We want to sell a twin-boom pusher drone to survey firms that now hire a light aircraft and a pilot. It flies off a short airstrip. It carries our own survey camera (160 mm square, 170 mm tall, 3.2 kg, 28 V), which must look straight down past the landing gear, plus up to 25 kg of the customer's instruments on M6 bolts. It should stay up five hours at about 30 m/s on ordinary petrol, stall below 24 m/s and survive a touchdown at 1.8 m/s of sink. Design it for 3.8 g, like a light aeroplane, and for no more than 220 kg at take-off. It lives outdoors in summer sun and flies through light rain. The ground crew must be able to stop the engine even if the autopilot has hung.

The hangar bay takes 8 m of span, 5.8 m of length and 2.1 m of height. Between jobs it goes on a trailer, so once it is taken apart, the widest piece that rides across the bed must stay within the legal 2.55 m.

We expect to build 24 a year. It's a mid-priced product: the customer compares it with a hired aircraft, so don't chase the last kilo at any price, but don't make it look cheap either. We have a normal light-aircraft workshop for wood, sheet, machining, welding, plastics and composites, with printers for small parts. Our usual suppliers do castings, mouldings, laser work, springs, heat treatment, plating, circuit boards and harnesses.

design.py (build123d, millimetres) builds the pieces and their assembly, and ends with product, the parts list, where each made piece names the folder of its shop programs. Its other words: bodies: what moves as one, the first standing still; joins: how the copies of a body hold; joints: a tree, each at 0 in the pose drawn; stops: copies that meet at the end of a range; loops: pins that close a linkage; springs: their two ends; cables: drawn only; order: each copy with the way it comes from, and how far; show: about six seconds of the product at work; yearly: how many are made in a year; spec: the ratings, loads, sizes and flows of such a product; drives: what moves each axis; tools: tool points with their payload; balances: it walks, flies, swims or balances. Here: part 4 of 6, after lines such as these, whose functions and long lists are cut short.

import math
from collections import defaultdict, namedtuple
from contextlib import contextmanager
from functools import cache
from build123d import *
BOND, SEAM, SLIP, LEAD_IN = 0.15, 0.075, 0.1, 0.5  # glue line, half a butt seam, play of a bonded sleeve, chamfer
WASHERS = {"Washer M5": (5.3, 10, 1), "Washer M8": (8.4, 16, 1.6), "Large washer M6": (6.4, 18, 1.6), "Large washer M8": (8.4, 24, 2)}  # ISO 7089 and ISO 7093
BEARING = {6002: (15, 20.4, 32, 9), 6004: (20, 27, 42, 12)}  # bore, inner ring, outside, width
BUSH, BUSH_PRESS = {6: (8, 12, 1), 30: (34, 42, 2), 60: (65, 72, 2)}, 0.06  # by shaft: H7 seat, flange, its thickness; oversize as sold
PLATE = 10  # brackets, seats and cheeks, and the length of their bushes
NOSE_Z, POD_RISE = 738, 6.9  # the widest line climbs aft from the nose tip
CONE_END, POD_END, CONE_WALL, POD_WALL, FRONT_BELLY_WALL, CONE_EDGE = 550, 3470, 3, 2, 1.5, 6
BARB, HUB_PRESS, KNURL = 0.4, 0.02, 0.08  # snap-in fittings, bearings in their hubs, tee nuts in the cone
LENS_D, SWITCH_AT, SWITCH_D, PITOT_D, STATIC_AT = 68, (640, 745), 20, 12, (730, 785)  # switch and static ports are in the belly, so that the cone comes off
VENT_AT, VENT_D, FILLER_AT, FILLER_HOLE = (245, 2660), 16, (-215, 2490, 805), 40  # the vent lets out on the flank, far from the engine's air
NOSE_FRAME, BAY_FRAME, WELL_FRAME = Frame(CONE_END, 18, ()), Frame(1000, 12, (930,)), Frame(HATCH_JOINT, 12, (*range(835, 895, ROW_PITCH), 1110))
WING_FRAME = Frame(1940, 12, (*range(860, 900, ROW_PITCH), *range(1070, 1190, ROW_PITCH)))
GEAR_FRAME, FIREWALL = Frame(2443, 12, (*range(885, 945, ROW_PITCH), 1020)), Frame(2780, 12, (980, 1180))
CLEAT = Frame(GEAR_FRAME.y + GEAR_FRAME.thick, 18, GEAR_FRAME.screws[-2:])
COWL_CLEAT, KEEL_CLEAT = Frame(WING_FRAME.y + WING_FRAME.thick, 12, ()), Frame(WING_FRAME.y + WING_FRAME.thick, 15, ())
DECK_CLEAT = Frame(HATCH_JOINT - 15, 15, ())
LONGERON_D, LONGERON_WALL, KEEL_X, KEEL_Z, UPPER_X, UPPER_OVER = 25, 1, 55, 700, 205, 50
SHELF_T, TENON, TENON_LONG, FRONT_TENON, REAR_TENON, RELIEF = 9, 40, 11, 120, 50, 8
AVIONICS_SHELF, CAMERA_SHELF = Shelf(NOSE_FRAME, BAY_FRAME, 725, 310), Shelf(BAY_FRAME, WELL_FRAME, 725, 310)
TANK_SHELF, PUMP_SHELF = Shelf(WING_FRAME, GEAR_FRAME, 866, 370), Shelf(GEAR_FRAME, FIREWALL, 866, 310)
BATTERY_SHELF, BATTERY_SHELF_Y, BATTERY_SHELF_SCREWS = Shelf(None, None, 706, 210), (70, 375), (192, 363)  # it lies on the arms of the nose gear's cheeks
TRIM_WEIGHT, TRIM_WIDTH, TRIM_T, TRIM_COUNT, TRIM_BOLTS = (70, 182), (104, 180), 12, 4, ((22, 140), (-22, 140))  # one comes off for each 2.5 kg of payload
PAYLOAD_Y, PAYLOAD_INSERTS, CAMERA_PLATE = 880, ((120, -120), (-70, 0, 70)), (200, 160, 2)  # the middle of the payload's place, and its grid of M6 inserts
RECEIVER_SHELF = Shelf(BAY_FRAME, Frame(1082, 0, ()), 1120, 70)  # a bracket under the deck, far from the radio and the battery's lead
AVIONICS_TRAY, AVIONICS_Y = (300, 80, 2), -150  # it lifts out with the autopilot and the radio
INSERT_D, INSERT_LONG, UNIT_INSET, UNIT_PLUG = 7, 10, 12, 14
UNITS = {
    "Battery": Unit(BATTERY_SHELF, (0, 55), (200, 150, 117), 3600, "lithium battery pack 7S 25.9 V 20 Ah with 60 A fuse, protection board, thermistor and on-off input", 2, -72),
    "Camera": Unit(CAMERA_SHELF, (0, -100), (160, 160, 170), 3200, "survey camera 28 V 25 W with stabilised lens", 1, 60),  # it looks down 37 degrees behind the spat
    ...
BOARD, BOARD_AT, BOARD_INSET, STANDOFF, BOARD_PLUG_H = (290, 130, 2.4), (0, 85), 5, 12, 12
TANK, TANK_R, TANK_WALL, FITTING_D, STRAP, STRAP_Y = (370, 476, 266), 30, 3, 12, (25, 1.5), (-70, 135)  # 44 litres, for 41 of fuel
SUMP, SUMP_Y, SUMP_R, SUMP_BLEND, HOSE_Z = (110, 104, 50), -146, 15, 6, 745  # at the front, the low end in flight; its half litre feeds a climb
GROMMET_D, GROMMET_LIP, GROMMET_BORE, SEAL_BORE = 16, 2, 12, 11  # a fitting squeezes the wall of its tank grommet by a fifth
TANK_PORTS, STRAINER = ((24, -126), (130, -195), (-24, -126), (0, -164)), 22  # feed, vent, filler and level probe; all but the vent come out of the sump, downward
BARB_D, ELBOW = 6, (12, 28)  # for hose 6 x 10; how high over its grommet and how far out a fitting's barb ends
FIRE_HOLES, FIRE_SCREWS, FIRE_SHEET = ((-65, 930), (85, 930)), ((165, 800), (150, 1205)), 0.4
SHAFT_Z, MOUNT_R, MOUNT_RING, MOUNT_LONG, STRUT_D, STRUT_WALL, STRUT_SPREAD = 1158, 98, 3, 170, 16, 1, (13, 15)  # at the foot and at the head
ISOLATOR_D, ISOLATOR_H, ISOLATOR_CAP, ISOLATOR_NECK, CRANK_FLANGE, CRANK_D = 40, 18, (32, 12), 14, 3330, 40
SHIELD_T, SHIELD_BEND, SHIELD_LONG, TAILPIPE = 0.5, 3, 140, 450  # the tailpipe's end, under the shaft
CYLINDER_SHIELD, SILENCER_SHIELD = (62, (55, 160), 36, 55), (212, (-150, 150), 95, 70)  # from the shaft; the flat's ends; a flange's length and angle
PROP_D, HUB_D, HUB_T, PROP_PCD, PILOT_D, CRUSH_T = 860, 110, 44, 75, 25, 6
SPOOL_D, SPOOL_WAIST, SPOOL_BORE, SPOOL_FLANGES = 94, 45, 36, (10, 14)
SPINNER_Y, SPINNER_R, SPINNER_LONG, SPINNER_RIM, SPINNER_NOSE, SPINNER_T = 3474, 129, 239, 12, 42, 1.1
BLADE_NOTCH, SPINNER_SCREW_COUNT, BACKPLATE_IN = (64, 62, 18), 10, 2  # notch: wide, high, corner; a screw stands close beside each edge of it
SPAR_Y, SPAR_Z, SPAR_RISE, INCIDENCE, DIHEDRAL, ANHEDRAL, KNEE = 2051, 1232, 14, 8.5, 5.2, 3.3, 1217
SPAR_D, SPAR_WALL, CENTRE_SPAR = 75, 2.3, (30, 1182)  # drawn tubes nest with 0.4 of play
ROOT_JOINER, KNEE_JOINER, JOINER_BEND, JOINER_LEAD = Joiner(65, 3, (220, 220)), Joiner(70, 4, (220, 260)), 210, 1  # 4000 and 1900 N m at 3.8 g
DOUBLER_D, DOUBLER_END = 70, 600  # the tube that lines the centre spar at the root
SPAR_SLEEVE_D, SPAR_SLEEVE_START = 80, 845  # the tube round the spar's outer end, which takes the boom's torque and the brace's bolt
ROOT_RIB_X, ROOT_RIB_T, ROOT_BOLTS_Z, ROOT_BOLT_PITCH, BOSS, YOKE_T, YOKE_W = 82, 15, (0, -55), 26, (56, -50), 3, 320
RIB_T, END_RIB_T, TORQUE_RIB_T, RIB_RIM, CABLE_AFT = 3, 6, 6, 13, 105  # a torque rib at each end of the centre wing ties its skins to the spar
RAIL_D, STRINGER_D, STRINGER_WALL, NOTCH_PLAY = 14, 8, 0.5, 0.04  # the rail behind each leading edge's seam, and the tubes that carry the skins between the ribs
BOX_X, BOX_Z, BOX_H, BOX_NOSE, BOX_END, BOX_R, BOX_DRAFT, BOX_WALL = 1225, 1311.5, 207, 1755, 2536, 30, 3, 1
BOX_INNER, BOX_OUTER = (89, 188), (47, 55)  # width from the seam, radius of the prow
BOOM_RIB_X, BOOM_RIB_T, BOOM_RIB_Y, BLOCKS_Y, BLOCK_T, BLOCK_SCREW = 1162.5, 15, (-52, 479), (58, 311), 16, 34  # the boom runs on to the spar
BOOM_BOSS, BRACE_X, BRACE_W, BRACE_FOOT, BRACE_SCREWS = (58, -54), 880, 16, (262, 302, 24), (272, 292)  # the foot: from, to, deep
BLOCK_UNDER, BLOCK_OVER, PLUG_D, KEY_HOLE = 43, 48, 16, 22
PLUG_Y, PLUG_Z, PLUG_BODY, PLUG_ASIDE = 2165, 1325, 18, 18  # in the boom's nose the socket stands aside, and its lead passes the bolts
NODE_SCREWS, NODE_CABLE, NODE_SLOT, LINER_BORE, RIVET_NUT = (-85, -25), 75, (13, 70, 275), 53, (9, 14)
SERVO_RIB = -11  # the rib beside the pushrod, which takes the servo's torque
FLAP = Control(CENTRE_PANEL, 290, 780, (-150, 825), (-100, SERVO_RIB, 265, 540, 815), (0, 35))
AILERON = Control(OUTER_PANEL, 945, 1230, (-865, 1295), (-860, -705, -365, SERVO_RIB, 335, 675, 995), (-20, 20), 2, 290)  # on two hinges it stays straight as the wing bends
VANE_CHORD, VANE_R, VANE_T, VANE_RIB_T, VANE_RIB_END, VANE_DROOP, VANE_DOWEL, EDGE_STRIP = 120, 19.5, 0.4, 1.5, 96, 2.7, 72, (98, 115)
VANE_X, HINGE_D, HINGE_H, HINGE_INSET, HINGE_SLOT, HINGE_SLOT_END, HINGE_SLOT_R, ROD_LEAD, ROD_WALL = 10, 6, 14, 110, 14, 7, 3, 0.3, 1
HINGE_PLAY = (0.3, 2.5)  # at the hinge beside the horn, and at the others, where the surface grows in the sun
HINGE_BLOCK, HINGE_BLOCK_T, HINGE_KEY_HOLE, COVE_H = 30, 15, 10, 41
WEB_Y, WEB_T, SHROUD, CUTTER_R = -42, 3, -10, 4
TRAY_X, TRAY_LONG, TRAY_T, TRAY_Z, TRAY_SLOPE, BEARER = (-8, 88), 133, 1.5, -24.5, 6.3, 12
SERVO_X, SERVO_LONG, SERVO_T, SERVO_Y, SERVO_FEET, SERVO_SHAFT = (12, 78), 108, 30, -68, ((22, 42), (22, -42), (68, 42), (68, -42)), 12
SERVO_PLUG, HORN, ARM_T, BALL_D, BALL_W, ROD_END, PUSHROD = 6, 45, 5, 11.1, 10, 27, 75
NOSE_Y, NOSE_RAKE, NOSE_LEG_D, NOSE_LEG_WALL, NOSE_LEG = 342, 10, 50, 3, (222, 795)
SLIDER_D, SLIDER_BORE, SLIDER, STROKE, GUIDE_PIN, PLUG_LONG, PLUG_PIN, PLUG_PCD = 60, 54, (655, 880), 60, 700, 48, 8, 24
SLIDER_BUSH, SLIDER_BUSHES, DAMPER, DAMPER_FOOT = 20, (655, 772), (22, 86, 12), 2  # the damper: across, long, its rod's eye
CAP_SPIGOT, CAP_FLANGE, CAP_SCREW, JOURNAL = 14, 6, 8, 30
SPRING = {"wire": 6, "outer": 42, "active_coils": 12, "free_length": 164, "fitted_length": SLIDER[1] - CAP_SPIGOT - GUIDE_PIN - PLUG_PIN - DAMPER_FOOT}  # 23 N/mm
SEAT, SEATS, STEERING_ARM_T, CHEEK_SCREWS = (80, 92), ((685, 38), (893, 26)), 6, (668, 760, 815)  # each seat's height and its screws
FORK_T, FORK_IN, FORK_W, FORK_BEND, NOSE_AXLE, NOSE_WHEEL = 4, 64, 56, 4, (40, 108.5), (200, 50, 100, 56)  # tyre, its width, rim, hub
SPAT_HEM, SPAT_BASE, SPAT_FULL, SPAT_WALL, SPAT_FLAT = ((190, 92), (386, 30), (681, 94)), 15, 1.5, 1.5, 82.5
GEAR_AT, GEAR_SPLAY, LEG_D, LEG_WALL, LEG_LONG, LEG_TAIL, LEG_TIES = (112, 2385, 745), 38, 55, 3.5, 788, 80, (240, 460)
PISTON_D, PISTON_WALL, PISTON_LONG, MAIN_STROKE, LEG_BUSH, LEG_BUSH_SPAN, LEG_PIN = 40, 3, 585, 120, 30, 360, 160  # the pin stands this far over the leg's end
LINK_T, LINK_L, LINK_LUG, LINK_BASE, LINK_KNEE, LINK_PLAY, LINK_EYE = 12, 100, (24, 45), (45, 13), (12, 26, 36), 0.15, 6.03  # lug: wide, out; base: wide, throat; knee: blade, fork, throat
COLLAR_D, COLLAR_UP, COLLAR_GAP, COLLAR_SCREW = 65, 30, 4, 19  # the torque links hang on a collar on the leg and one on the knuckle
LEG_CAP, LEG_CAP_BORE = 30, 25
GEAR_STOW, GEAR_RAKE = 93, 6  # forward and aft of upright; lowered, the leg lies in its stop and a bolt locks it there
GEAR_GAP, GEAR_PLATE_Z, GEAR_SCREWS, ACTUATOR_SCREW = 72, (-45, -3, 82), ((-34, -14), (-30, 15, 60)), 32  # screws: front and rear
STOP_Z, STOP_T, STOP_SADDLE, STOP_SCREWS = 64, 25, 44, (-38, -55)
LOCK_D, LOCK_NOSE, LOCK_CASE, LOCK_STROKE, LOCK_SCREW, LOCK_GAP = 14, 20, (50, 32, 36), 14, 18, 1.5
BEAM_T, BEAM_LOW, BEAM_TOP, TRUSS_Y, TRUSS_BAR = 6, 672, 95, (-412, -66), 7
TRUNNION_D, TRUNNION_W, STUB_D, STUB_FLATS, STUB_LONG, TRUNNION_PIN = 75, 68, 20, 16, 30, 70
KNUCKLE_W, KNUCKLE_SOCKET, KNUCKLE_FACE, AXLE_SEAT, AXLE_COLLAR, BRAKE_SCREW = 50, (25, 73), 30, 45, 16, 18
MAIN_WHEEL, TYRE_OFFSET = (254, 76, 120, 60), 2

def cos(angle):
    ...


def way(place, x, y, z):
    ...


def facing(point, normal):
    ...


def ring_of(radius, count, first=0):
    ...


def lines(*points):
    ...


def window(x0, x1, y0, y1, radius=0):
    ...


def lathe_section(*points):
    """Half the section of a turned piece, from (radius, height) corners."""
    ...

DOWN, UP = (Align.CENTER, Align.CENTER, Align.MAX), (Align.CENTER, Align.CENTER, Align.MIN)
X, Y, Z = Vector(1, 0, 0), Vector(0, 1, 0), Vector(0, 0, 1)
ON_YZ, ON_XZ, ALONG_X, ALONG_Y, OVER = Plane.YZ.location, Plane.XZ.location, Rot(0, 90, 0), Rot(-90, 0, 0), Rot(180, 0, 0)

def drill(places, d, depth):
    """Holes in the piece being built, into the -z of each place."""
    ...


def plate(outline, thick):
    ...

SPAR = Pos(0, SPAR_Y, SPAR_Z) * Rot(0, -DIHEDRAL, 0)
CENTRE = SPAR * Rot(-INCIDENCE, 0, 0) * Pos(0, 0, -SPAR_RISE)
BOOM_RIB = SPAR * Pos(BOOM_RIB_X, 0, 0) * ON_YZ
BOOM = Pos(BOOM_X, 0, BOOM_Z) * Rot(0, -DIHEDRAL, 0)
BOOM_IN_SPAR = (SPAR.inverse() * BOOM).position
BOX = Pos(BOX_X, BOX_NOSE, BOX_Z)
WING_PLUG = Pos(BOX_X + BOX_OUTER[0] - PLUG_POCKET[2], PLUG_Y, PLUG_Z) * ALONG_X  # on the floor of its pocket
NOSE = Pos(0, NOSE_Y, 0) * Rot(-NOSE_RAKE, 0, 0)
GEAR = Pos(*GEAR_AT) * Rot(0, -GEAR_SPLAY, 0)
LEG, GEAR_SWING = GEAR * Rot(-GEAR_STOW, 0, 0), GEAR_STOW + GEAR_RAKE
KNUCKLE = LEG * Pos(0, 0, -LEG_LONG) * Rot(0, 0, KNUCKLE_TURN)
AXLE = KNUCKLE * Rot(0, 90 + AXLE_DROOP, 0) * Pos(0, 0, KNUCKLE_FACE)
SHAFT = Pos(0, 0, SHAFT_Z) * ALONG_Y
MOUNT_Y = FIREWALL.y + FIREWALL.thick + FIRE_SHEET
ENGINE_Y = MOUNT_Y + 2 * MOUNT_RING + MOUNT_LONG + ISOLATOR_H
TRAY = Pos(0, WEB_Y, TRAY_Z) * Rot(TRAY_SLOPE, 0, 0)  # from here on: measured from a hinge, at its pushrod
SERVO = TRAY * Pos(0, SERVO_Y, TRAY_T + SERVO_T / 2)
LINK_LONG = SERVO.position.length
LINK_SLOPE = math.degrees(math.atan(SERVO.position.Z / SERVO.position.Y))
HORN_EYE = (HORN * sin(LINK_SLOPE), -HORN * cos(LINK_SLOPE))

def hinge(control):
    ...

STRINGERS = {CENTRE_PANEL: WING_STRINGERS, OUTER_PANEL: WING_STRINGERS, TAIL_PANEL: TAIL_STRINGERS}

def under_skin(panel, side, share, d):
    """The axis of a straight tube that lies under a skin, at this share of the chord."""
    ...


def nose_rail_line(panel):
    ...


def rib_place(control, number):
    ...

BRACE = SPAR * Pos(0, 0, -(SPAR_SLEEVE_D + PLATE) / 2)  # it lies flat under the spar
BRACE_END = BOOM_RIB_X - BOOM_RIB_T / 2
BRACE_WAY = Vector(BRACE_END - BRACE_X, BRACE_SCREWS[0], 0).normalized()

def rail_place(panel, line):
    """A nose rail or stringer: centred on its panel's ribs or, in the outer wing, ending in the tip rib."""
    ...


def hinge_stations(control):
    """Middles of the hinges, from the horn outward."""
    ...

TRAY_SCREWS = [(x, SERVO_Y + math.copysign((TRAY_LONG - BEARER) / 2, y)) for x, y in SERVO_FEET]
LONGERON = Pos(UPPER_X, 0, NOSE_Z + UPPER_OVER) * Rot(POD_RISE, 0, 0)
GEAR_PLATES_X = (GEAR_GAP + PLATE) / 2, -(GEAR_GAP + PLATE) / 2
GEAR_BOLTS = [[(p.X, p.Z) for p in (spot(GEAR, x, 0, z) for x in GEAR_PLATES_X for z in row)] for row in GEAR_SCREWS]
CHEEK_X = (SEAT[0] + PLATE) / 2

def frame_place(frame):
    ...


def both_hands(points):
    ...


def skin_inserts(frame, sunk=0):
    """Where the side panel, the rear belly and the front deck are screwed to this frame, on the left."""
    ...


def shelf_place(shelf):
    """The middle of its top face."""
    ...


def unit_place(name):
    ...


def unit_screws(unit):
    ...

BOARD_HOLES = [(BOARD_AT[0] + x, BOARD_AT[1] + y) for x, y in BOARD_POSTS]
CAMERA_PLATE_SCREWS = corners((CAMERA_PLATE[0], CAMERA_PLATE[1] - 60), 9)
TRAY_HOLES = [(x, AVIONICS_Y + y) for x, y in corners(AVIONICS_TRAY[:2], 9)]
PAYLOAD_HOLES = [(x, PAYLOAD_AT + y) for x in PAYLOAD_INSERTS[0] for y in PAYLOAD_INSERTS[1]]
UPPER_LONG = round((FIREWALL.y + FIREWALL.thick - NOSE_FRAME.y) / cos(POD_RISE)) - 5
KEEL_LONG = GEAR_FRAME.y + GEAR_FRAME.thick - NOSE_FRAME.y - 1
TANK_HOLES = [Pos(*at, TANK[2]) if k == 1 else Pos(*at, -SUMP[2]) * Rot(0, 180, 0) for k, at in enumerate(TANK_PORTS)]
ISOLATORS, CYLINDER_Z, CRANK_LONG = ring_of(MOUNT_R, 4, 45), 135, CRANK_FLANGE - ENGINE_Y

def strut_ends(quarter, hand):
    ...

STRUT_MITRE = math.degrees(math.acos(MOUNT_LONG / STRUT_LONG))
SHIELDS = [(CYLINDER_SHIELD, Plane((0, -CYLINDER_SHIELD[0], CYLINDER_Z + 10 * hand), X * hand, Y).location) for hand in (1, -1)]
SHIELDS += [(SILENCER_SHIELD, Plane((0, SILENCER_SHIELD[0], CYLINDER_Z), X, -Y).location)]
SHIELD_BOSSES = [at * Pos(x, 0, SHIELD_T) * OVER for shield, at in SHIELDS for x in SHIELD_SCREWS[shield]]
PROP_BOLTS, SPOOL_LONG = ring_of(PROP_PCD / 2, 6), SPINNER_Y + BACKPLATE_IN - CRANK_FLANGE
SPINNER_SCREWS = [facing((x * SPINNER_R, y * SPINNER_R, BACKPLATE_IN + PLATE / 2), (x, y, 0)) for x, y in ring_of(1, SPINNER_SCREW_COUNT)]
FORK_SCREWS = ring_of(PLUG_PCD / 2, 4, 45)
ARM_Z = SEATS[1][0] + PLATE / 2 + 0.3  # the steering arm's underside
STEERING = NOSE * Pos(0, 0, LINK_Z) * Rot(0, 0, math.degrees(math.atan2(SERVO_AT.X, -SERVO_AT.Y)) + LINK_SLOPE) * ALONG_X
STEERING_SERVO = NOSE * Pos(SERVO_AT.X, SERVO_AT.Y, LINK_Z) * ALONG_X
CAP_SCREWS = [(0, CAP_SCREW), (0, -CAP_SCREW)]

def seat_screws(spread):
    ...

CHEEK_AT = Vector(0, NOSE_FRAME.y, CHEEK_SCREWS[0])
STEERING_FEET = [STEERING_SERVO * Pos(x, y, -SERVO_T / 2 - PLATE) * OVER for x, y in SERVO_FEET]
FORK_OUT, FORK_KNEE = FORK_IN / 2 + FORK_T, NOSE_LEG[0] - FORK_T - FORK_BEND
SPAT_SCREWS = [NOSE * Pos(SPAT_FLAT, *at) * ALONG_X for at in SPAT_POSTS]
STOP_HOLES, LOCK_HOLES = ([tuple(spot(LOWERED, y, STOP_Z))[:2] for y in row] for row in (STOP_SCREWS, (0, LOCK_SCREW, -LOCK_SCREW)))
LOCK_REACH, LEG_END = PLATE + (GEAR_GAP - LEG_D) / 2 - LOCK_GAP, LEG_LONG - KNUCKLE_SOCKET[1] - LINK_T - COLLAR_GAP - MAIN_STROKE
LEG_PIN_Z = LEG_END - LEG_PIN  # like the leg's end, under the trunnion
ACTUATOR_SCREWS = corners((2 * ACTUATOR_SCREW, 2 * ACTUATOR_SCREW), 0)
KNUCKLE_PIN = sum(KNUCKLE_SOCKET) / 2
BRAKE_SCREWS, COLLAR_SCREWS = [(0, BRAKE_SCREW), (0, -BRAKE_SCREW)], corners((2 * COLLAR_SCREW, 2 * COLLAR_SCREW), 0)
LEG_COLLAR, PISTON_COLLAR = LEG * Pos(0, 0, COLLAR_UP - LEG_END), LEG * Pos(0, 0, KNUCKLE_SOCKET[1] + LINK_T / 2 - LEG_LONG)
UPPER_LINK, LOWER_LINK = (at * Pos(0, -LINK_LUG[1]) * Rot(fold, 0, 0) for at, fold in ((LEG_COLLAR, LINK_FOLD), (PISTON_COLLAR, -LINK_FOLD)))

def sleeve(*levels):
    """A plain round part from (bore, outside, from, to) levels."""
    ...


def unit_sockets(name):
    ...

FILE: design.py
def make_unit(name):
    size = UNITS[name].size
    with BuildPart() as part:
        Box(*size, align=UP)
        fillet(part.edges().filter_by(Axis.Z), 6)
        chamfer(part.edges().group_by(Axis.Z)[-1], 2)
        with Locations(*unit_sockets(name)):
            Cylinder(UNIT_PLUG / 2, UNIT_PLUG, align=UP)
        if name == "Camera":
            Cylinder(LENS_D / 2, 92, align=DOWN)
        for at in unit_screws(UNITS[name]):
            drill([Pos(*at) * OVER], 4, 10)
    return part.part


def snap_in(body, d, wall):
    """Gives a round fitting its barb, which catches behind the wall."""
    with BuildPart() as part:
        add(body)
        revolve(lathe_section((d / 2 - 1, -wall), (d / 2 + BARB, -wall), (d / 2, -wall - 3), (d / 2 - 1, -wall - 3)), Axis.Z)
    return part.part


def make_grommet(bore, wall):
    return snap_in(sleeve((bore, GROMMET_D, -wall - BOND - 3, 0), (bore, GROMMET_D + 6, 0, GROMMET_LIP)), GROMMET_D, wall + BOND)


def tank_plug(*levels):
    """A fitting whose stem spreads a tank grommet, and catches behind it."""
    return snap_in(sleeve(*levels), FITTING_D, GROMMET_LIP + TANK_WALL + 2 * BOND + 3)


def tank_elbow(*inside):
    """A fitting for the tank's roof or sump, whose barb points along y."""
    high, reach = ELBOW
    with BuildPart() as part:
        add(tank_plug(*inside, (0, FITTING_D, -12, 0), (0, 18, 0, high + 6)))
        with Locations(Pos(0, 0, high) * ALONG_Y):
            Cylinder(BARB_D / 2, reach, align=UP)
        drill([Pos(0, 0, high)], 4, TANK[2] + high)
        drill([Pos(0, reach, high) * ALONG_Y], 4, reach + 2.5)
    return part.part


def make_tank_fitting():
    return tank_elbow((0, 8, -STRAINER, -12))


def make_vent_valve():
    return tank_elbow((0, 11, -30, -12))


def make_fill_coupling():
    return sleeve((4, BARB_D, -34, -16), (4, PLUG_D, -16, 0), (0, 22, 0, 14), (8, 18, 14, 32))


def make_level_probe():
    return tank_plug((0, 10, 12 - TANK[2] - SUMP[2], -12), (0, FITTING_D, -12, 0), (0, 36, 0, 12))


def make_tank_strap():
    """Round the tank and the shelf under it."""
    wide, thick = STRAP
    with BuildPart() as part:
        with BuildSketch(Plane.XZ):
            for out, mode in ((thick, Mode.ADD), (0, Mode.SUBTRACT)):
                loop = window(-TANK[0] / 2 - out, TANK[0] / 2 + out, -SHELF_T - out, TANK[2] + out)
                add(loop.fillet_2d(TANK_R + out, loop.vertices().group_by(Axis.Y)[-1]), mode=mode)
        extrude(amount=wide / 2, both=True)
    return part.part


def make_payload_nut():
    return sleeve((6, RIVET_NUT[0] + KNURL, -SHELF_T + 0.5, 0), (6, 19, 0, 1.3))


def make_cable_tie():
    """Round a main leg and the brake's lead."""
    with BuildSketch() as loop:
        for out, mode in ((1.2, Mode.ADD), (0, Mode.SUBTRACT)):
            r, reach = LEG_D / 2 + out, LEG_D / 2 + 5.5 + out
            x, y = r * r / reach, r * math.sqrt(1 - (r / reach) ** 2)
            add(Face(Wire([Edge.make_three_point_arc((x, y), (-r, 0), (x, -y)), *lines((x, -y), (reach, 0), (x, y))])), mode=mode)
    return plate(loop.sketch, 4.8)


def make_receptacle():
    return sleeve((0, PLUG_D, -22, -9), (11, PLUG_D, -9, 0), (11, 22, 0, 3))


def make_node_grommet():
    return sleeve((GROMMET_BORE, GROMMET_D + BARB, -6, 0), (GROMMET_BORE, GROMMET_D + 3, 0, 1.2))


def make_cable_plug():
    return sleeve((0, 11, -11, 0), (0, PLUG_BODY, 0, 26), (0, 10, 26, 32))


def make_arming_switch():
    return snap_in(sleeve((0, SWITCH_D, -32, 0), (0, 27, 0, 2), (0, 5, 2, 12)), SWITCH_D, FRONT_BELLY_WALL + 4 * BOND)


def make_air_port(wall):
    return snap_in(sleeve((2.5, 4.5, -26, -12), (2.5, PITOT_D, -12, 0), (2.5, 18, 0, 1)), PITOT_D, wall + BOND)


# ---------------------------------------------------------------- where each copy goes, in the order of assembly

PLACES, BODIES, JOINS, JOINTS, LOOPS, DRIVES, STOPS, SPRINGS = defaultdict(list), {"airframe": []}, [], [], [], [], [], []
ORDER, MOVING = [[]], ["airframe"]


def listed(vector):
    return [round(value, 4) for value in vector]


@contextmanager
def moving(body):
    """What is fitted inside belongs to this body."""
    MOVING.append(body)
    yield
    MOVING.pop()


class Side:
    """Fits pieces on one side of the aircraft: as given (sign 1), or mirrored (sign -1)."""

    def __init__(self, word, sign):
        self.word, self.hand, self.sign = word, word[0].upper(), sign

    def vector(self, v):
        return Vector(self.sign * v.X, v.Y, v.Z)

    def place(self, at, across):
        """across: the axis along which the piece is its own mirror image, or its partner's."""
        plane = Plane(at)
        x, z = (self.vector(v) * (self.sign if across == axis else 1) for v, axis in ((plane.x_dir, "X"), (plane.z_dir, "Z")))
        return Plane(self.vector(plane.origin), x, z).location

    def put(self, name, places, across="X", to=(), how="glue"):
        places = places if isinstance(places, list) else [places]
        copies = [f"{name}-{len(PLACES[name]) + k + 1}" for k in range(len(places))]
        PLACES[name] += [self.place(at, across) for at in places]
        BODIES.setdefault(MOVING[-1], []).extend(copies)
        JOINS.extend([copy, other, how] for copy in copies for other in to)
        return copies

    def step(self, copies, *moves, **more):
        """moves: the way out from its place."""
        if len(moves) == 1:
            more |= {"from": listed(self.vector(moves[0]).normalized()), "travel": round(moves[0].length)}
        elif moves:
            more |= {"path": [listed(self.vector(move)) for move in moves]}
        ORDER[-1].append({"put": list(copies), **more})
        return copies

    def fit(self, name, places, *moves, **how):
        return self.step(self.put(name, places, **how), *moves)

    def push(self, name, places, travel, then=(), **how):
        """Fits each copy along its own z. then: the rest of the way out."""
        ways = defaultdict(list)
        for at in places:
            ways[tuple(round(v, 3) + 0 for v in way(at, 0, 0, 1))].append(at)
        return [copy for group in ways.values() for copy in self.fit(name, group, way(group[0], 0, 0, travel), *then, **how)]

    def screw(self, name, places, washer=None, then=()):  # each screw goes in with threadlocker, which the joins leave out
        if washer:
            self.push(washer, places, 10, then)
        return self.push(name, [at * Pos(0, 0, WASHERS[washer][2] if washer else 0) for at in places], int(name.split("x")[-1]) + 3, then)

    def tie(self, name, places, to, across="X"):
        self.step(self.put(name, places, across, to, "tie"), in_place="tied")

    @contextmanager
    def group(self, name, *moves):
        ORDER.append([])
        yield
        built = ORDER.pop()
        ORDER[-1].append({"group": name, "steps": built})
        self.step([f"@{name}"], *moves)

    def hinge(self, name, on, at, axis, moves=None, **more):
        JOINTS.append({"name": name, "type": "hinge", "on": on, "moves": moves or name, "at": listed(self.vector(at.position)),
                       "axis": listed(self.vector(way(at, *axis)) * self.sign), **more})

    def slide(self, name, on, at, axis, stroke, stops, moves=None, **more):
        JOINTS.append({"name": name, "type": "slide", "on": on, "moves": moves or name, "at": listed(self.vector(at.position)),
                       "axis": listed(self.vector(way(at, *axis))), "range": [0, stroke], **more})
        STOPS.extend({"joint": name, "at": end, "between": pair} for end, pair in zip((0, stroke), stops))


LEFT, RIGHT = Side("left", 1), Side("right", -1)
LEFT_FIN, RIGHT_FIN = Side("left", -1), Side("right", 1)
MIDDLE = LEFT
SERVO_RATINGS = {"Servo": {"rated": 10, "peak": 20, "speed": 150}, "Tail servo": {"rated": 6, "peak": 12, "speed": 150}}  # mass in the tail costs as much again in the nose


def fit_servo(side, name, at, case, move, kind="Servo"):
    copies = side.put(kind, case, across="Z")
    with moving(f"{name} servo"):
        copies += side.put(f"{kind} arm", at * Pos(SERVO.position) * Rot(LINK_SLOPE, 0, 0), across="Y")
    DRIVES.append({"joint": name, "by": side.step(copies, move), **SERVO_RATINGS[kind]})


def fit_pushrod(side, name, at, travel, move):
    """A parallel link from the servo's arm to the horn: the surface turns as far as the servo does."""
    horn = at * Pos(0, *HORN_EYE) * Rot(LINK_SLOPE, 0, 0)
    ends = (horn, name), (horn * Pos(0, -LINK_LONG) * OVER, f"{name} servo")
    with side.group(f"{name} pushrod", move), moving(f"{name} link"):
        side.fit("Pushrod", horn * Pos(0, (PUSHROD - LINK_LONG) / 2) * ALONG_Y)
        for end, body in ends:
            side.fit("Jam nut", end * Pos(0, -ROD_END - 2.5) * ALONG_Y, way(end, 0, 20, 0))
            eye = side.put("Rod end", end)
            with moving(body):
                side.step(eye + side.put("Rod end ball", end * ALONG_X), way(end, 0, 20, 0))
    for end, body in ends:
        with moving(body):
            side.screw("Cap screw M5x16", [end * Pos(-BALL_W / 2, 0, 0) * Rot(0, -90, 0)])
    side.hinge(name, "airframe", at, -X, range=list(travel))
    side.hinge(f"{name} servo", "airframe", at * Pos(SERVO.position), -X)
    side.hinge(f"{name} link", f"{name} servo", ends[1][0], -X)
    LOOPS.append({"between": [f"{name} link", name], "at": listed(side.vector(horn.position)), "axis": listed(side.vector(way(at, 1, 0, 0)))})


def fit_rear_web(side, title, control, panel_place, ribs):
    """The rear web with the blocks for the hinges, the ribs that close the trailing edge, and the bearer of the servo."""
    name, at = f"{side.word} {title.lower()}", panel_place * hinge(control)
    along, aft = way(at, 1, 0, 0), way(at, 0, 1, 0)
    with side.group(f"{name} web", aft * 50):
        web_copy = side.fit(f"{title} web", at * Pos(0, WEB_Y + WEB_T / 2) * ON_XZ, across="Z", to=ribs)
        side.fit("Hinge block", [at * Pos(x, WEB_Y - HINGE_BLOCK_T / 2) * ON_XZ for x in hinge_stations(control)], aft * -20, across="Z", to=web_copy)
        ends = VANE_X - ARM_T - 2 - RIB_T / 2, VANE_X + control.length + 2 + RIB_T / 2
        side.fit("Trailing rib", [at * Pos(x, 0, 0) * ON_YZ for x in ends], aft * 20, across="Z", to=web_copy)
    with side.group(f"{name} bearer", along * 20, way(at, 0, 0, -80)):
        bearer = side.fit("Tray bearer", at * TRAY * Pos(0, 0, TRAY_T + BEARER / 2), across="Z", to=[ribs[control.ribs.index(SERVO_RIB)]])
        side.push("Potted insert", [at * TRAY * Pos(*hole, TRAY_T) * OVER for hole in TRAY_SCREWS], 15, to=bearer)
    return web_copy


def fit_rails(side, title, control, place, ribs):
    """The nose rail and the stringers, each laid into the notches of the ribs."""
    panel = control.panel
    rails = side.fit(f"{title} nose rail", place * rail_place(panel, nose_rail_line(panel)), way(place, 0, -40, 0), to=ribs)
    faces = {1: list(rails), -1: list(rails)}
    for face, share in STRINGERS.get(panel, ()):
        faces[face] += side.fit(f"{title} stringer", place * rail_place(panel, under_skin(panel, face, share, STRINGER_D)), way(place * hinge(control), 0, 0, 30 * face), to=ribs)
    return faces


def fit_vane(side, title, control, name, at):
    """A control surface with its hinge arms slides into the rear web, and a screw from below holds each."""
    along, aft, stations = way(at, 1, 0, 0), way(at, 0, 1, 0), hinge_stations(control)
    beside, lip, tip = (PLATE + VANE_RIB_T) / 2, BUSH[HINGE_D][2], VANE_X + control.length
    ribs_x = [VANE_X + VANE_RIB_T / 2, stations[0] - beside - HINGE_PLAY[0], *(x + beside + lip + HINGE_PLAY[k > 0] for k, x in enumerate(stations)), tip - VANE_RIB_T / 2]
    ribs_x = sorted(ribs_x + [sum(stations) / 2] * (control.hinges == 2))
    with side.group(name, aft * 200):
        with moving(name):
            skin = side.fit(f"{title} skin", at * Pos(VANE_X + control.length / 2, 0, 0), across="Z")
            side.fit(f"{title} edge strip", at * Pos(VANE_X, 0, 0) * ON_YZ * Pos(0, 0, control.length * (side.sign < 0)), along * (control.length + 10), across="Z", to=skin)
            ribs = [side.fit("Vane rib", at * Pos(x, 0, 0) * ON_YZ, along * (tip - x + 10), across="Z", to=skin)[0] for x in ribs_x]
            horn = side.fit("Horn", at * Pos(VANE_X - ARM_T / 2, 0, 0) * ON_YZ, along * -20, across="Z", to=ribs[:1])
            side.fit("Dowel 4x8", at * Pos(VANE_X - ARM_T, VANE_DOWEL) * ALONG_X, along * -15, to=horn + ribs[:1], how="press")
        for x in stations:
            with side.group(f"{name} hinge at {round(x)}", aft * -50):
                arm = side.fit("Hinge arm", at * Pos(x, 0, 0) * ON_YZ, across="Z")
                side.push("Hinge bush", [at * Pos(x + PLATE / 2, 0, 0) * ALONG_X], 15, to=arm, how="press")
        with moving(name):
            side.fit(f"{title} rod", at * Pos(VANE_X - ARM_T, 0, 0) * ALONG_X, along * (control.length + 50), to=horn, how="press")
    side.screw("Button screw M4x20", [at * Pos(x, WEB_Y - HINGE_BLOCK_T / 2, -HINGE_BLOCK / 2) * OVER for x in stations], then=[way(at, 0, 0, -20)])


def fit_surface(side, title, control, panel_place):
    """Surface, tray, servo and pushrod go in from outside, once the skins are on."""
    name, at = f"{side.word} {title.lower()}", panel_place * hinge(control)
    fit_vane(side, title, control, name, at)
    with side.group(f"{name} servo tray", way(at * TRAY, 0, 0, -55)):
        side.fit("Servo tray", at * TRAY * Pos(0, 0, TRAY_T / 2), across="Z")
        fit_servo(side, name, at, at * SERVO, way(at * TRAY, 0, 0, 70), "Servo" if control in (FLAP, AILERON) else "Tail servo")
        side.screw("Button screw M4x10", [at * TRAY * Pos(x, SERVO_Y + y) * OVER for x, y in SERVO_FEET])
    side.screw("Button screw M4x10", [at * TRAY * Pos(*hole) * OVER for hole in TRAY_SCREWS])
    fit_pushrod(side, name, at, control.travel, way(at, 0, 0, -60))


def fit_receptacle(side, at, wall):
    receptacle = side.push("Receptacle", [at], 25)
    side.push("Panel nut", [at * Pos(0, 0, -wall) * OVER], 25)
    return receptacle


def fit_connector(side, at, wall):
    side.push("Cable plug", [at * Pos(0, 0, 3)], 15, to=fit_receptacle(side, at, wall), how="press")  # it is pushed home and latches


def fit_wheel(side, name, at, wheel, size, title):
    """at: the middle of the hub, z along the axle."""
    half, ring = wheel[3] / 2, BEARING[size][3]
    with moving(name):
        hub = side.put(f"{title} hub", at)
        side.step(hub + side.put(f"{title} tyre", at * Pos(0, 0, TYRE_OFFSET * (wheel == MAIN_WHEEL))))
    for end in (at, at * OVER):
        with moving(name):
            outer = side.put(f"Bearing {size} outer ring", end * Pos(0, 0, half - ring), to=hub, how="press")
        side.step(outer + side.put(f"Bearing {size} inner ring", end * Pos(0, 0, half - ring)), way(end, 0, 0, 30))
        if end is at:
            side.fit(f"{title} hub spacer", at * Pos(0, 0, ring - half), way(at, 0, 0, -80))
    side.hinge(name, MOVING[-1], at, Z)


def fit_units(shelf):
    for name, unit in UNITS.items():
        if unit.shelf == shelf:
            MIDDLE.fit(name, unit_place(name), Z * 120)
            MIDDLE.screw("Button screw M4x16", [unit_place(name) * Pos(*corner, -SHELF_T) * OVER for corner in unit_screws(unit)])


def fit_shelf(name, shelf, frame_copy):
    at = shelf_place(shelf)
    with MIDDLE.group(name.lower(), Y * 60):
        board = MIDDLE.fit(name, at, to=frame_copy)
        if shelf == CAMERA_SHELF:
            MIDDLE.push("Potted insert", [unit_place("Camera") * Pos(*hole, -CAMERA_PLATE[2]) for hole in CAMERA_PLATE_SCREWS], 15, to=board)
        elif shelf == AVIONICS_SHELF:
            MIDDLE.push("Potted insert", [at * Pos(*hole) for hole in TRAY_HOLES], 15, to=board)
            MIDDLE.push("Payload nut", [at * Pos(*hole, -SHELF_T) * OVER for hole in PAYLOAD_HOLES], 15, to=board, how="press")
        else:
            fit_units(shelf)
        if shelf == CAMERA_SHELF:
            MIDDLE.fit("Board standoff", [at * Pos(*hole) for hole in BOARD_HOLES], Z * 20)
            MIDDLE.screw("Cap screw M3x14", [at * Pos(*hole, -SHELF_T) * OVER for hole in BOARD_HOLES])
            MIDDLE.fit("Power board", at * Pos(*BOARD_AT, STANDOFF), Z * 50)
            MIDDLE.screw("Cap screw M3x8", [at * Pos(*hole, STANDOFF + BOARD[2]) for hole in BOARD_HOLES])
        if shelf == TANK_SHELF:
            tank = MIDDLE.fit("Fuel tank", at, Z * 80)
            for hole, (fitting, travel) in zip(TANK_HOLES, (("Tank fitting", 40), ("Vent valve", 40), ("Tank fitting", 40), ("Level probe", TANK[2] + SUMP[2]))):
                grommet = MIDDLE.push("Tank grommet", [at * hole], 10, to=tank, how="snap")
                MIDDLE.push(fitting, [at * hole * Pos(0, 0, GROMMET_LIP)], travel, to=grommet, how="snap")
            MIDDLE.tie("Tank strap", [at * Pos(0, y) for y in STRAP_Y], tank + board)
    return board


def fit_battery():
    """Battery and trim weights stand in the nose, and bring the centre of mass ahead of the neutral point."""
    top = BATTERY_SHELF.z + SHELF_T
    with MIDDLE.group("battery shelf", Y * -350):
        MIDDLE.fit("Battery shelf", Pos(0, 0, top - SHELF_T / 2))
        fit_units(BATTERY_SHELF)
        for k in range(TRIM_COUNT):
            MIDDLE.fit("Trim weight", Pos(0, 0, top + (k + 0.5) * TRIM_T), Z * 30)
        MIDDLE.screw("Hexagon screw M8x80", [Pos(*hole, BATTERY_SHELF.z) * OVER for hole in TRIM_BOLTS], "Large washer M8")  # threaded to the head, so that it clamps any number of weights
        MIDDLE.push("Large washer M8", [Pos(*hole, top + TRIM_COUNT * TRIM_T) for hole in TRIM_BOLTS], 45)
        MIDDLE.push("Lock nut M8", [Pos(*hole, top + TRIM_COUNT * TRIM_T + WASHERS["Large washer M8"][2]) for hole in TRIM_BOLTS], 45)
    MIDDLE.screw("Cap screw M5x20", [Pos(x, y, top) for x, y in both_hands([(CHEEK_X, y) for y in BATTERY_SHELF_SCREWS])], "Washer M5")


def fit_camera():
    at = unit_place("Camera")
    with MIDDLE.group("camera", Z * 110, Y * 90, Z * 450):
        MIDDLE.fit("Camera plate", at * Pos(0, 0, -CAMERA_PLATE[2] / 2))
        MIDDLE.fit("Camera", at, Z * 120)
        MIDDLE.screw("Button screw M4x10", [at * Pos(*corner, -CAMERA_PLATE[2]) * OVER for corner in unit_screws(UNITS["Camera"])])
    MIDDLE.screw("Button screw M4x10", [at * Pos(*hole) for hole in CAMERA_PLATE_SCREWS])


def fit_avionics():
    at, thick = shelf_place(AVIONICS_SHELF), AVIONICS_TRAY[2]
    with MIDDLE.group("avionics", Z * 20, Y * 60, Z * 400):
        MIDDLE.fit("Avionics tray", at * Pos(0, 0, thick / 2))
        for name in ("Autopilot", "Data radio"):
            MIDDLE.fit(name, unit_place(name), Z * 60)
            MIDDLE.screw("Button screw M4x10", [unit_place(name) * Pos(*corner, -thick) * OVER for corner in unit_screws(UNITS[name])])
    MIDDLE.screw("Button screw M4x10", [at * Pos(*hole, thick) for hole in TRAY_HOLES])


def fire_screws(depth=0):
    return [facing((x, MOUNT_Y - depth, z), Y) for x, z in FIRE_SCREWS]


def fit_inserts(side, frame, host):
    side.push("Potted insert", skin_inserts(frame, 0.2), 15, to=host)


def fit_pod_frame():
    def fit_bay(shelf, shelf_name, frame_name, to=()):
        board = fit_shelf(f"{shelf_name} shelf", shelf, frames[shelf.front])
        with MIDDLE.group(frame_name.lower(), Y * 60):
            frames[shelf.rear] = MIDDLE.fit(frame_name, frame_place(shelf.rear), to=board + list(to))
            if shelf.rear == GEAR_FRAME:
                MIDDLE.fit("Rear yoke", Pos(0, GEAR_FRAME.y - YOKE_T / 2, 0) * ON_XZ, Y * -20, to=frames[GEAR_FRAME])
                MIDDLE.fit("Gear beam", Pos(0, GEAR_FRAME.y - BEAM_T / 2, 0) * ON_XZ, Y * -20, to=frames[GEAR_FRAME])

    frames = {NOSE_FRAME: MIDDLE.fit("Nose frame", frame_place(NOSE_FRAME))}
    fit_bay(AVIONICS_SHELF, "Avionics", "Bay frame")
    fit_bay(CAMERA_SHELF, "Camera", "Well frame")
    with MIDDLE.group("receiver", Y * 30):
        MIDDLE.fit("Receiver bracket", shelf_place(RECEIVER_SHELF) * Pos(0, 0, -SHELF_T / 2), to=frames[BAY_FRAME])
        fit_units(RECEIVER_SHELF)
    MIDDLE.fit("Splash shield", Pos(0, WELL_FRAME.y + WELL_FRAME.thick + FIRE_SHEET / 2, 0) * ON_XZ, Y * 20, to=frames[WELL_FRAME])
    keel = [side.fit("Keel longeron", Pos(KEEL_X, NOSE_FRAME.y + 0.5, KEEL_Z) * ALONG_Y, Y * -(KEEL_LONG + 20), to=sum(frames.values(), []))[0] for side in (LEFT, RIGHT)]
    frames[WING_FRAME] = MIDDLE.fit("Wing frame", frame_place(WING_FRAME), Y * (GEAR_FRAME.y - WING_FRAME.y + 40), to=keel)
    MIDDLE.fit("Front yoke", Pos(0, WING_FRAME.y + WING_FRAME.thick + YOKE_T / 2, 0) * ON_XZ, Y * 20, to=frames[WING_FRAME])
    fit_bay(TANK_SHELF, "Tank", "Gear frame", keel)
    fit_bay(PUMP_SHELF, "Pump", "Firewall")
    with MIDDLE.group("filler", Y * 30):
        MIDDLE.fit("Filler bracket", Pos(*FILLER_AT) * Pos(0, 0, SHELF_T / 2), to=frames[GEAR_FRAME])
        MIDDLE.push("Fill coupling", [Pos(*FILLER_AT) * OVER], 40)
        MIDDLE.push("Panel nut", [Pos(*FILLER_AT) * Pos(0, 0, SHELF_T)], 30)
    keel_cleat = MIDDLE.fit("Keel cleat", frame_place(KEEL_CLEAT), Y * 40, to=frames[WING_FRAME])
    deck_cleat = MIDDLE.fit("Deck cleat", frame_place(DECK_CLEAT), Y * -40, to=frames[WELL_FRAME])
    for side in (LEFT, RIGHT):
        side.fit("Upper longeron", LONGERON * Pos(0, (NOSE_FRAME.y + 2) / cos(POD_RISE)) * ALONG_Y, way(LONGERON, 0, -UPPER_LONG - 20, 0), to=sum(frames.values(), []))
        hosts = frames | {KEEL_CLEAT: keel_cleat, DECK_CLEAT: deck_cleat, CLEAT: side.fit("Panel cleat", frame_place(CLEAT), Y * 40, across="Z", to=frames[GEAR_FRAME])}
        hosts[COWL_CLEAT] = side.fit(f"Cowl cleat {side.hand}", frame_place(COWL_CLEAT), Y * 40, to=frames[WING_FRAME])
        for frame, host in hosts.items():
            fit_inserts(side, frame, host)
        side.push("Potted insert", fire_screws(FIRE_SHEET), 15, to=frames[FIREWALL])
    return frames


def fit_torque_links(side, name, strut, leg_collar, piston_collar):
    upper, lower, knee = f"{side.word} upper link", f"{side.word} lower link", UPPER_LINK * Pos(0, -LINK_L)
    with side.group(f"{side.word} torque links", way(LEG, 0, -40, 0)):
        with moving(upper):
            link = side.fit("Upper link", UPPER_LINK)
        with moving(lower):
            side.fit("Lower link", LOWER_LINK, way(LEG, 0, 0, -40))
        with moving(upper):
            side.push("Dowel 6x26", [on_axis(knee, -LINK_KNEE[1] / 2)], 35, to=link, how="press")
    for body, at, lug in ((name, UPPER_LINK, leg_collar), (strut, LOWER_LINK, piston_collar)):
        with moving(body):
            side.push("Dowel 6x45", [on_axis(at, -LINK_BASE[0] / 2)], 55, to=lug, how="press")
    side.hinge(upper, name, UPPER_LINK, X)
    side.hinge(lower, upper, knee, X)
    LOOPS.append({"between": [lower, strut], "at": listed(side.vector(LOWER_LINK.position)), "axis": listed(side.vector(way(LEG, 1, 0, 0)))})

def fit_main_strut(side, name, leg):
    """The piston, with its cartridge and the wheel, slides in two bushes in the leg."""
    down, strut = way(LEG, 0, 0, -1), f"{side.word} main strut"
    leg_collar = side.fit("Leg collar", LEG_COLLAR, down * (COLLAR_UP + LINK_T), to=leg)
    side.push("Dowel 6x8", [LEG_COLLAR * Rot(0, 90 * end, 0) * Pos(0, 0, COLLAR_D / 2 - 8) for end in (1, -1)], 15, to=leg + leg_collar, how="press")
    for z in (LEG_END - LEG_BUSH_SPAN, LEG_END):
        side.fit("Leg bush", LEG * Pos(0, 0, -z), down * (LEG_END - z + LEG_BUSH + 10), to=leg)
    with side.group(strut, down * (PISTON_LONG - 100)):
        with moving(strut):
            piston = side.fit(f"Piston {side.hand}", LEG * Pos(0, 0, KNUCKLE_SOCKET[0] - LEG_LONG))
            cartridge = side.put("Strut cartridge", KNUCKLE * Pos(0, 0, KNUCKLE_PIN))
        cartridge += side.put("Strut cartridge rod", LEG * Pos(0, 0, -LEG_PIN_Z))
        side.step(cartridge, down * -PISTON_LONG)
        with moving(strut):
            piston_collar = side.fit("Piston collar", PISTON_COLLAR, down * 80, across="Z")
            knuckle = side.fit("Knuckle", KNUCKLE * ON_XZ, down * 80, across="Z", to=piston)
            side.push("Dowel 10x50", [KNUCKLE * Pos(0, -KNUCKLE_W / 2, KNUCKLE_PIN) * ALONG_Y], 60, to=knuckle + piston, how="press")
            side.screw("Button screw M5x20", [KNUCKLE * Pos(*at, KNUCKLE_SOCKET[1] + LINK_T) for at in COLLAR_SCREWS])
            axle = side.push("Main axle", [AXLE], 60, to=knuckle, how="press")
            side.push("Dowel 6x50", [KNUCKLE * Pos(0, -KNUCKLE_W / 2) * ALONG_Y], 60, to=knuckle + axle, how="press")
    pin = side.push("Dowel 10x55", [LEG * Pos(0, -LEG_D / 2, -LEG_PIN_Z) * ALONG_Y], 65, to=leg, how="press")
    fit_torque_links(side, name, strut, leg_collar, piston_collar)
    with moving(strut):
        side.push("Wheel brake", [AXLE], 100)
        side.screw("Cap screw M5x16", [AXLE * Pos(*at, 6) for at in BRAKE_SCREWS])
        with side.group(f"{side.word} main wheel", way(AXLE, 0, 0, 100)):
            fit_wheel(side, f"{side.word} main wheel", AXLE * Pos(0, 0, AXLE_COLLAR + MAIN_WHEEL[3] / 2), MAIN_WHEEL, 6004, "Main")
        side.screw("Button screw M8x16", [AXLE * Pos(0, 0, AXLE_COLLAR + MAIN_WHEEL[3])], "Large washer M8")
    side.slide(strut, name, LEG * Pos(0, 0, -LEG_PIN_Z), Z, MAIN_STROKE, (pin + piston, pin + piston), after={name: GEAR_SWING}, holds_by=cartridge)


def fit_main_gear(side):
    name, lock, out = f"{side.word} main leg", f"{side.word} leg lock", way(GEAR, 1, 0, 0)
    outer_face, lowered = GEAR * Pos(GEAR_GAP / 2 + PLATE, 0, 0) * ALONG_X, GEAR * Rot(GEAR_RAKE, 0, 0)
    lock_at = lowered * Pos(GEAR_GAP / 2 + PLATE, 0, STOP_Z) * ON_YZ

    def fit_plate(x, move):
        with side.group(f"{name} plate at {round(x)}", *move):
            gear_plate = side.fit("Gear plate", GEAR * Pos(x, 0, 0) * ON_YZ, across="Z")
            side.push("Journal bush", [GEAR * Pos(math.copysign(GEAR_GAP / 2, x), 0, 0) * Rot(0, math.copysign(90, -x), 0)], 15, to=gear_plate, how="press")

    with side.group(f"{side.word} main gear", way(GEAR, 0, 0, -500)):
        fit_plate(GEAR_PLATES_X[0], ())
        actuator = side.put("Gear actuator", outer_face, across="Y" if side.sign > 0 else "X")
        with moving(name):
            actuator += side.put("Gear actuator output", LEG * Pos(GEAR_GAP / 2 + PLATE, 0, 0) * ALONG_X)
        side.step(actuator, out * 40)
        side.screw("Cap screw M6x20", [outer_face * Pos(*at, -PLATE) * OVER for at in ACTUATOR_SCREWS])
        solenoid = side.put("Lock case", lock_at)
        with moving(lock):
            solenoid += side.put("Lock bolt", lock_at)
        side.step(solenoid, out * 40)
        side.screw("Cap screw M5x20", [lock_at * Pos(x, 0, -PLATE) * OVER for x in (LOCK_SCREW, -LOCK_SCREW)])
        with side.group(name, out * -120), moving(name):
            trunnion = side.fit("Trunnion", LEG * ALONG_X, across="Y")
            leg = side.fit("Main leg", LEG * Pos(0, 0, -LEG_END), way(LEG, 0, 0, -LEG_TAIL - TRUNNION_D), to=trunnion)
            side.push("Dowel 8x70", [LEG * Pos(0, -TRUNNION_PIN / 2) * ALONG_Y], 80, to=trunnion + leg, how="press")
            side.push("Leg cap", [LEG * Pos(0, 0, LEG_TAIL - LEG_CAP)], LEG_CAP + 10, to=leg)
            fit_main_strut(side, name, leg)
            side.tie("Cable tie", [LEG * Pos(0, 0, -z) * Rot(0, 0, 90) for z in LEG_TIES], leg, "Y")
        stop = side.fit("Down stop", lowered * Pos(0, 0, STOP_Z), out * -100)
        fit_plate(GEAR_PLATES_X[1], (out * -40,))
        side.screw("Cap screw M8x25", [GEAR * Pos(end * (GEAR_GAP / 2 + PLATE), *hole) * Rot(0, 90 * end, 0) for end in (1, -1) for hole in STOP_HOLES])
    for screw_name, bolts, y, end in zip(("Cap screw M6x25", "Cap screw M6x30"), GEAR_BOLTS, (WING_FRAME.y, GEAR_FRAME.y + GEAR_FRAME.thick), (-1, 1)):
        side.screw(screw_name, [facing((x, y, z), Y * end) for x, z in bolts], "Large washer M6", [way(GEAR, 0, 0, -350)])
    side.hinge(name, "airframe", GEAR, X, range=[0, GEAR_SWING])
    side.slide(lock, "airframe", lock_at, -Z, LOCK_STROKE, (solenoid, solenoid), after={name: GEAR_SWING})
    DRIVES.append({"joint": name, "by": actuator, "rated": 45, "peak": 90, "speed": 15, "brake": True})
    DRIVES.append({"joint": lock, "by": solenoid, "rated": 20, "peak": 40, "speed": 100})
    STOPS.append({"joint": name, "at": GEAR_SWING, "between": leg + stop})


def fit_nose_gear():
    side, name, up = MIDDLE, "nose steering", way(NOSE, 0, 0, 1)
    plug_z, spring_z = GUIDE_PIN + PLUG_PIN, GUIDE_PIN + PLUG_PIN + DAMPER_FOOT

    def on_leg(z, x=0, y=0):
        return NOSE * Pos(x, y, z)

    with side.group("nose gear", Y * -250):
        with moving("nose leg"):
            leg = side.fit("Nose leg", on_leg(NOSE_LEG[0]))
            foot = side.fit("Leg plug", on_leg(NOSE_LEG[0]), up * -60, to=leg)
            head = side.fit("Leg plug", on_leg(plug_z - PLUG_LONG), up * 150, to=leg)
            side.push("Dowel 8x50", [on_leg(NOSE_LEG[0] + PLUG_LONG - PLUG_PIN, -NOSE_LEG_D / 2) * ALONG_X], 60, to=leg + foot, how="press")
        with side.group("steering tube", up * 160), moving(name):
            slider = side.fit("Steering tube", on_leg(SLIDER[0]))
            for z in SLIDER_BUSHES[::-1]:
                side.fit("Slider bush", on_leg(z), up * (SLIDER[0] - z - SLIDER_BUSH - 10), to=slider)
        with moving("nose leg"):
            pin = side.push("Dowel 8x60", [on_leg(GUIDE_PIN, -SLIDER_D / 2) * ALONG_X], 70, to=leg + head, how="press")
            damper = side.put("Damper", on_leg(plug_z))
        with moving(name):
            side.step(damper + side.put("Damper rod", on_leg(SLIDER[1] - CAP_SPIGOT / 2)), up * 200)
            spring = side.fit("Leg spring", on_leg(spring_z), up * 200)
            cap = side.fit("Steering cap", on_leg(SLIDER[1]), up * 30, to=slider)
            side.push("Dowel 6x60", [on_leg(SLIDER[1] - CAP_SPIGOT / 2, -SLIDER_D / 2) * ALONG_X], 70, to=slider + cap, how="press")
        for piece, bush, z, turn, move in (("Lower seat", "Steering bush", SEATS[0][0], Pos(), up * -500), ("Upper seat", "Journal bush", SEATS[1][0], OVER, up * 30)):
            with side.group(piece.lower(), move):
                block = side.fit(piece, on_leg(z))
                side.push(bush, [on_leg(z) * turn * Pos(0, 0, PLATE / 2)], 15, to=block, how="press")
        with moving(name):
            side.fit("Steering arm", on_leg(ARM_Z), up * 20)
            side.screw("Cap screw M6x16", [on_leg(ARM_Z + STEERING_ARM_T, *at) for at in CAP_SCREWS])
        with side.group("steering servo on its cheek", X * 100):
            side.fit("Gear cheek", Pos(CHEEK_X, CHEEK_AT.Y, CHEEK_AT.Z) * ON_YZ)
            fit_servo(side, name, STEERING, STEERING_SERVO, X * 80)
            side.screw("Button screw M4x16", STEERING_FEET)
        side.fit("Gear cheek", Pos(-CHEEK_X, CHEEK_AT.Y, CHEEK_AT.Z) * ON_YZ, X * -50)
        side.screw("Cap screw M5x20", [on_leg(z) * at * Pos(0, 0, PLATE) for z, spread in SEATS for at in seat_screws(spread)])
        fit_pushrod(side, name, STEERING, (-30, 30), up * 40)
        with moving("nose leg"):
            with side.group("nose fork", up * -40):
                half = side.fit("Fork half L", on_leg(NOSE_LEG[0]))
                side.fit("Fork half R", on_leg(NOSE_LEG[0]), X * -20, to=half, how="weld")
            side.screw("Button screw M6x16", [on_leg(NOSE_LEG[0] - FORK_T, *at) * OVER for at in FORK_SCREWS])
            for hand in (LEFT, RIGHT):
                hand.push("Spat post", [at * Pos(0, 0, FORK_OUT - SPAT_FLAT) for at in SPAT_SCREWS], 20)
                hand.screw("Button screw M5x10", [at * Pos(0, 0, FORK_IN / 2 - SPAT_FLAT) * OVER for at in SPAT_SCREWS])
            axle = on_leg(NOSE_AXLE[1], 0, NOSE_AXLE[0]) * ALONG_X
            with side.group("nose wheel", way(NOSE, 0, -170, -100)):
                fit_wheel(side, "nose wheel", axle, NOSE_WHEEL, 6002, "Nose")
                side.push("Nose axle", [axle * Pos(0, 0, 0.1 - FORK_IN / 2)], 80)
                side.push("Nose axle collar", [axle * turn * Pos(0, 0, NOSE_WHEEL[3] / 2) for turn in (Pos(), OVER)], 15)
            side.screw("Button screw M8x16", [axle * turn * Pos(0, 0, FORK_OUT) for turn in (Pos(), OVER)])
            for hand in (LEFT, RIGHT):
                hand.fit(f"Spat shell {hand.hand}", Pos(), X * 120)
                hand.screw("Button screw M5x10", SPAT_SCREWS)
    side.screw("Cap screw M6x30", [facing((x, NOSE_FRAME.y + NOSE_FRAME.thick, z), Y) for x in (CHEEK_X, -CHEEK_X) for z in CHEEK_SCREWS], "Large washer M6")
    side.slide("nose strut", name, on_leg(GUIDE_PIN), Z, STROKE, (pin + slider, pin + slider), "nose leg")
    SPRINGS.append({"copy": spring[0], "from": ["nose leg", listed(on_leg(spring_z).position)], "to": [name, listed(on_leg(spring_z + SPRING["fitted_length"]).position)]})


def on_shaft(y, at=(0, 0)):
    return SHAFT * Pos(*at, y)


def fit_engine():
    side, head = MIDDLE, MOUNT_Y + MOUNT_RING + MOUNT_LONG
    shield = side.fit("Fire shield", Pos(0, MOUNT_Y - FIRE_SHEET / 2, 0) * ON_XZ, Y * 50)
    for hand in (LEFT, RIGHT):
        hand.screw("Button screw M4x10", fire_screws())
    side.push("Firewall grommet", [facing((x, MOUNT_Y, z), Y) for x, z in FIRE_HOLES], 10, to=shield, how="snap")
    with side.group("engine on its mount", Y * 200):
        ring = side.fit("Mount ring", on_shaft(MOUNT_Y))
        ends = [strut_ends(quarter, hand) for quarter in range(4) for hand in (1, -1)]
        struts = side.fit("Mount strut", [on_shaft(MOUNT_Y + MOUNT_RING) * Plane(a, Z - (b - a).normalized() * cos(STRUT_MITRE), b - a).location for a, b in ends], Y * 50, to=ring, how="weld")
        side.fit("Mount ring", on_shaft(head), Y * 50, to=struts, how="weld")
        with side.group("engine", Y * 60):
            engine = side.put("Engine", on_shaft(ENGINE_Y))
            with moving("propeller"):
                engine += side.put("Crankshaft", on_shaft(CRANK_FLANGE))
            side.step(engine)
            for shield_size, at in SHIELDS:
                side.fit("Silencer shield" if shield_size == SILENCER_SHIELD else "Cylinder shield", on_shaft(ENGINE_Y) * at, way(SHAFT * at, 0, 0, -(TAILPIPE - shield_size[0] + 20)))
            side.screw("Button screw M5x10", [on_shaft(ENGINE_Y) * at * Pos(0, 0, SHIELD_T) for at in SHIELD_BOSSES])
            side.fit("Isolator", [on_shaft(head + MOUNT_RING, at) for at in ISOLATORS], Y * -30)
        side.push("Isolator cap", [on_shaft(head, at) * OVER for at in ISOLATORS], 20)
        for at in ISOLATORS:
            side.screw("Cap screw M8x45", [on_shaft(head - ISOLATOR_CAP[1], at) * OVER], "Large washer M8", [way(SHAFT, *at, 0) * 4])
        with moving("propeller"):
            side.fit("Propeller spool", on_shaft(CRANK_FLANGE), Y * 30)
            for at in ring_of(PROP_PCD / 2, 6, 30):
                side.screw("Cap screw M8x20", [on_shaft(CRANK_FLANGE + SPOOL_FLANGES[0], at)], "Washer M8", [way(SHAFT, *at, 0) * 6])
    side.screw("Cap screw M8x30", [on_shaft(FIREWALL.y, at) * OVER for at in ring_of(MOUNT_R, 4)], "Large washer M8")
    for at in ring_of(MOUNT_R, 4):
        side.push("Lock nut M8", [on_shaft(MOUNT_Y + MOUNT_RING, at)], 20, [way(SHAFT, *at, 0) * 5])
    side.hinge("propeller", "airframe", on_shaft(CRANK_FLANGE), Z)
    DRIVES.append({"joint": "propeller", "by": engine, "rated": 32, "peak": 40, "speed": 33000})


def fit_propeller():
    hub = SPINNER_Y + BACKPLATE_IN + PLATE
    with moving("propeller"):
        MIDDLE.fit("Spinner backplate", on_shaft(hub - PLATE / 2), Y * 40)
        MIDDLE.fit("Propeller", on_shaft(hub + HUB_T / 2), Y * 40)
        MIDDLE.fit("Crush plate", on_shaft(hub + HUB_T), Y * 20)
        MIDDLE.screw("Cap screw M8x75", [on_shaft(hub + HUB_T + CRUSH_T, at) for at in PROP_BOLTS])  # wired in pairs
        MIDDLE.fit("Spinner", on_shaft(SPINNER_Y), Y * 100)
        MIDDLE.screw("Button screw M4x10", [on_shaft(SPINNER_Y) * at * Pos(0, 0, SLIP) for at in SPINNER_SCREWS])


def on_axis(place, x):
    """For a round piece whose z lies along x of place."""
    return place * Pos(x, 0, 0) * ALONG_X


def fit_boom_box(side, sleeve):
    out = way(SPAR, 1, 0, 0)
    boom_rib = side.fit("Boom rib", BOOM_RIB, out * 60, across="Z", to=sleeve)
    side.fit("Socket block", [BOOM * Pos(0, SPAR_Y + y) * ON_XZ for y in BLOCKS_Y], out * 30, across="Z")
    side.screw("Cap screw M6x25", [BOOM_RIB * Pos(y, BOOM_IN_SPAR.Z + z, -BOOM_RIB_T / 2) * OVER for y in BLOCKS_Y for z in (BLOCK_SCREW, -BLOCK_SCREW)])
    plates = side.fit("Box end plate", Pos(BOX_X, BOX_END - END_RIB_T / 2, BOX_Z) * ON_XZ, Y * 30, across="Z", to=boom_rib)
    plates += side.fit("Box former", Pos(BOX_X, SPAR_Y + BOOM_RIB_Y[0] - END_RIB_T / 2, BOX_Z) * ON_XZ, Y * -30, across="Z", to=boom_rib)
    inner = side.fit(f"Box inner shell {side.hand}", BOX, X * -BOX_INNER[0], out * -KNEE, to=plates)
    torque_rib = side.fit("Centre rib 5", CENTRE * rib_place(FLAP, 5), out * -KNEE, across="Z", to=sleeve)
    side.fit("Boom brace", BRACE, way(BRACE, *BRACE_WAY) * -150, way(BRACE, 0, 0, -60), across="Z")
    side.screw("Cap screw M6x30", [on_axis(BRACE * Pos(0, y), BRACE_END + BOOM_RIB_T) for y in BRACE_SCREWS])
    side.screw("Button screw M8x90", [SPAR * Pos(BRACE_X, 0, SPAR_SLEEVE_D / 2)])
    with side.group(f"{side.word} box shell", X * (BOX_OUTER[0] + 40)):
        side.fit(f"Box outer shell {side.hand}", BOX, to=plates + inner)
        fit_connector(side, WING_PLUG, BOX_WALL)
    return torque_rib


def fit_skins(side, name, place, to, rails=None, lean=0):
    lower = side.fit(name.format("lower"), place, way(place, lean * 0.6, 0, -150), to=to + (rails[-1] if rails else []))
    return lower + side.fit(name.format("upper"), place, way(place, lean, 0, 150), to=to + lower + (rails[1] if rails else []))


def fit_centre_wing(side, root_joiner):
    out = way(SPAR, 1, 0, 0)
    with side.group(f"{side.word} centre wing", out * (ROOT_JOINER.legs[0] + 20)):
        spar = side.fit("Centre spar", on_axis(SPAR, CENTRE_SPAR[0]), across="Y")
        side.fit("Spar doubler", on_axis(SPAR, CENTRE_SPAR[0]), out * -DOUBLER_END, across="Y", to=spar + root_joiner)
        last_rib = fit_boom_box(side, side.fit("Spar sleeve", on_axis(SPAR, SPAR_SLEEVE_START), out * (KNEE - SPAR_SLEEVE_START), across="Y", to=spar))
        ribs = [side.fit(f"Centre rib {k}", CENTRE * rib_place(FLAP, k), out * -KNEE, across="Z", to=spar)[0] for k in range(len(FLAP.ribs) - 1, 0, -1)][::-1] + last_rib
        web_copy = fit_rear_web(side, "Flap", FLAP, CENTRE, ribs)
        fit_skins(side, f"Centre {{}} skin {side.hand}", CENTRE, ribs + web_copy, fit_rails(side, "Centre", FLAP, CENTRE, ribs), -30)
        fit_surface(side, "Flap", FLAP, CENTRE)
        side.fit("Root rib", SPAR * Pos(ROOT_RIB_X, 0, 0) * ON_YZ, out * -80, across="Z", to=spar)
    side.screw("Cap screw M8x100", [SPAR * Pos(ROOT_RIB_X, 0, BOSS[1]) * OVER])
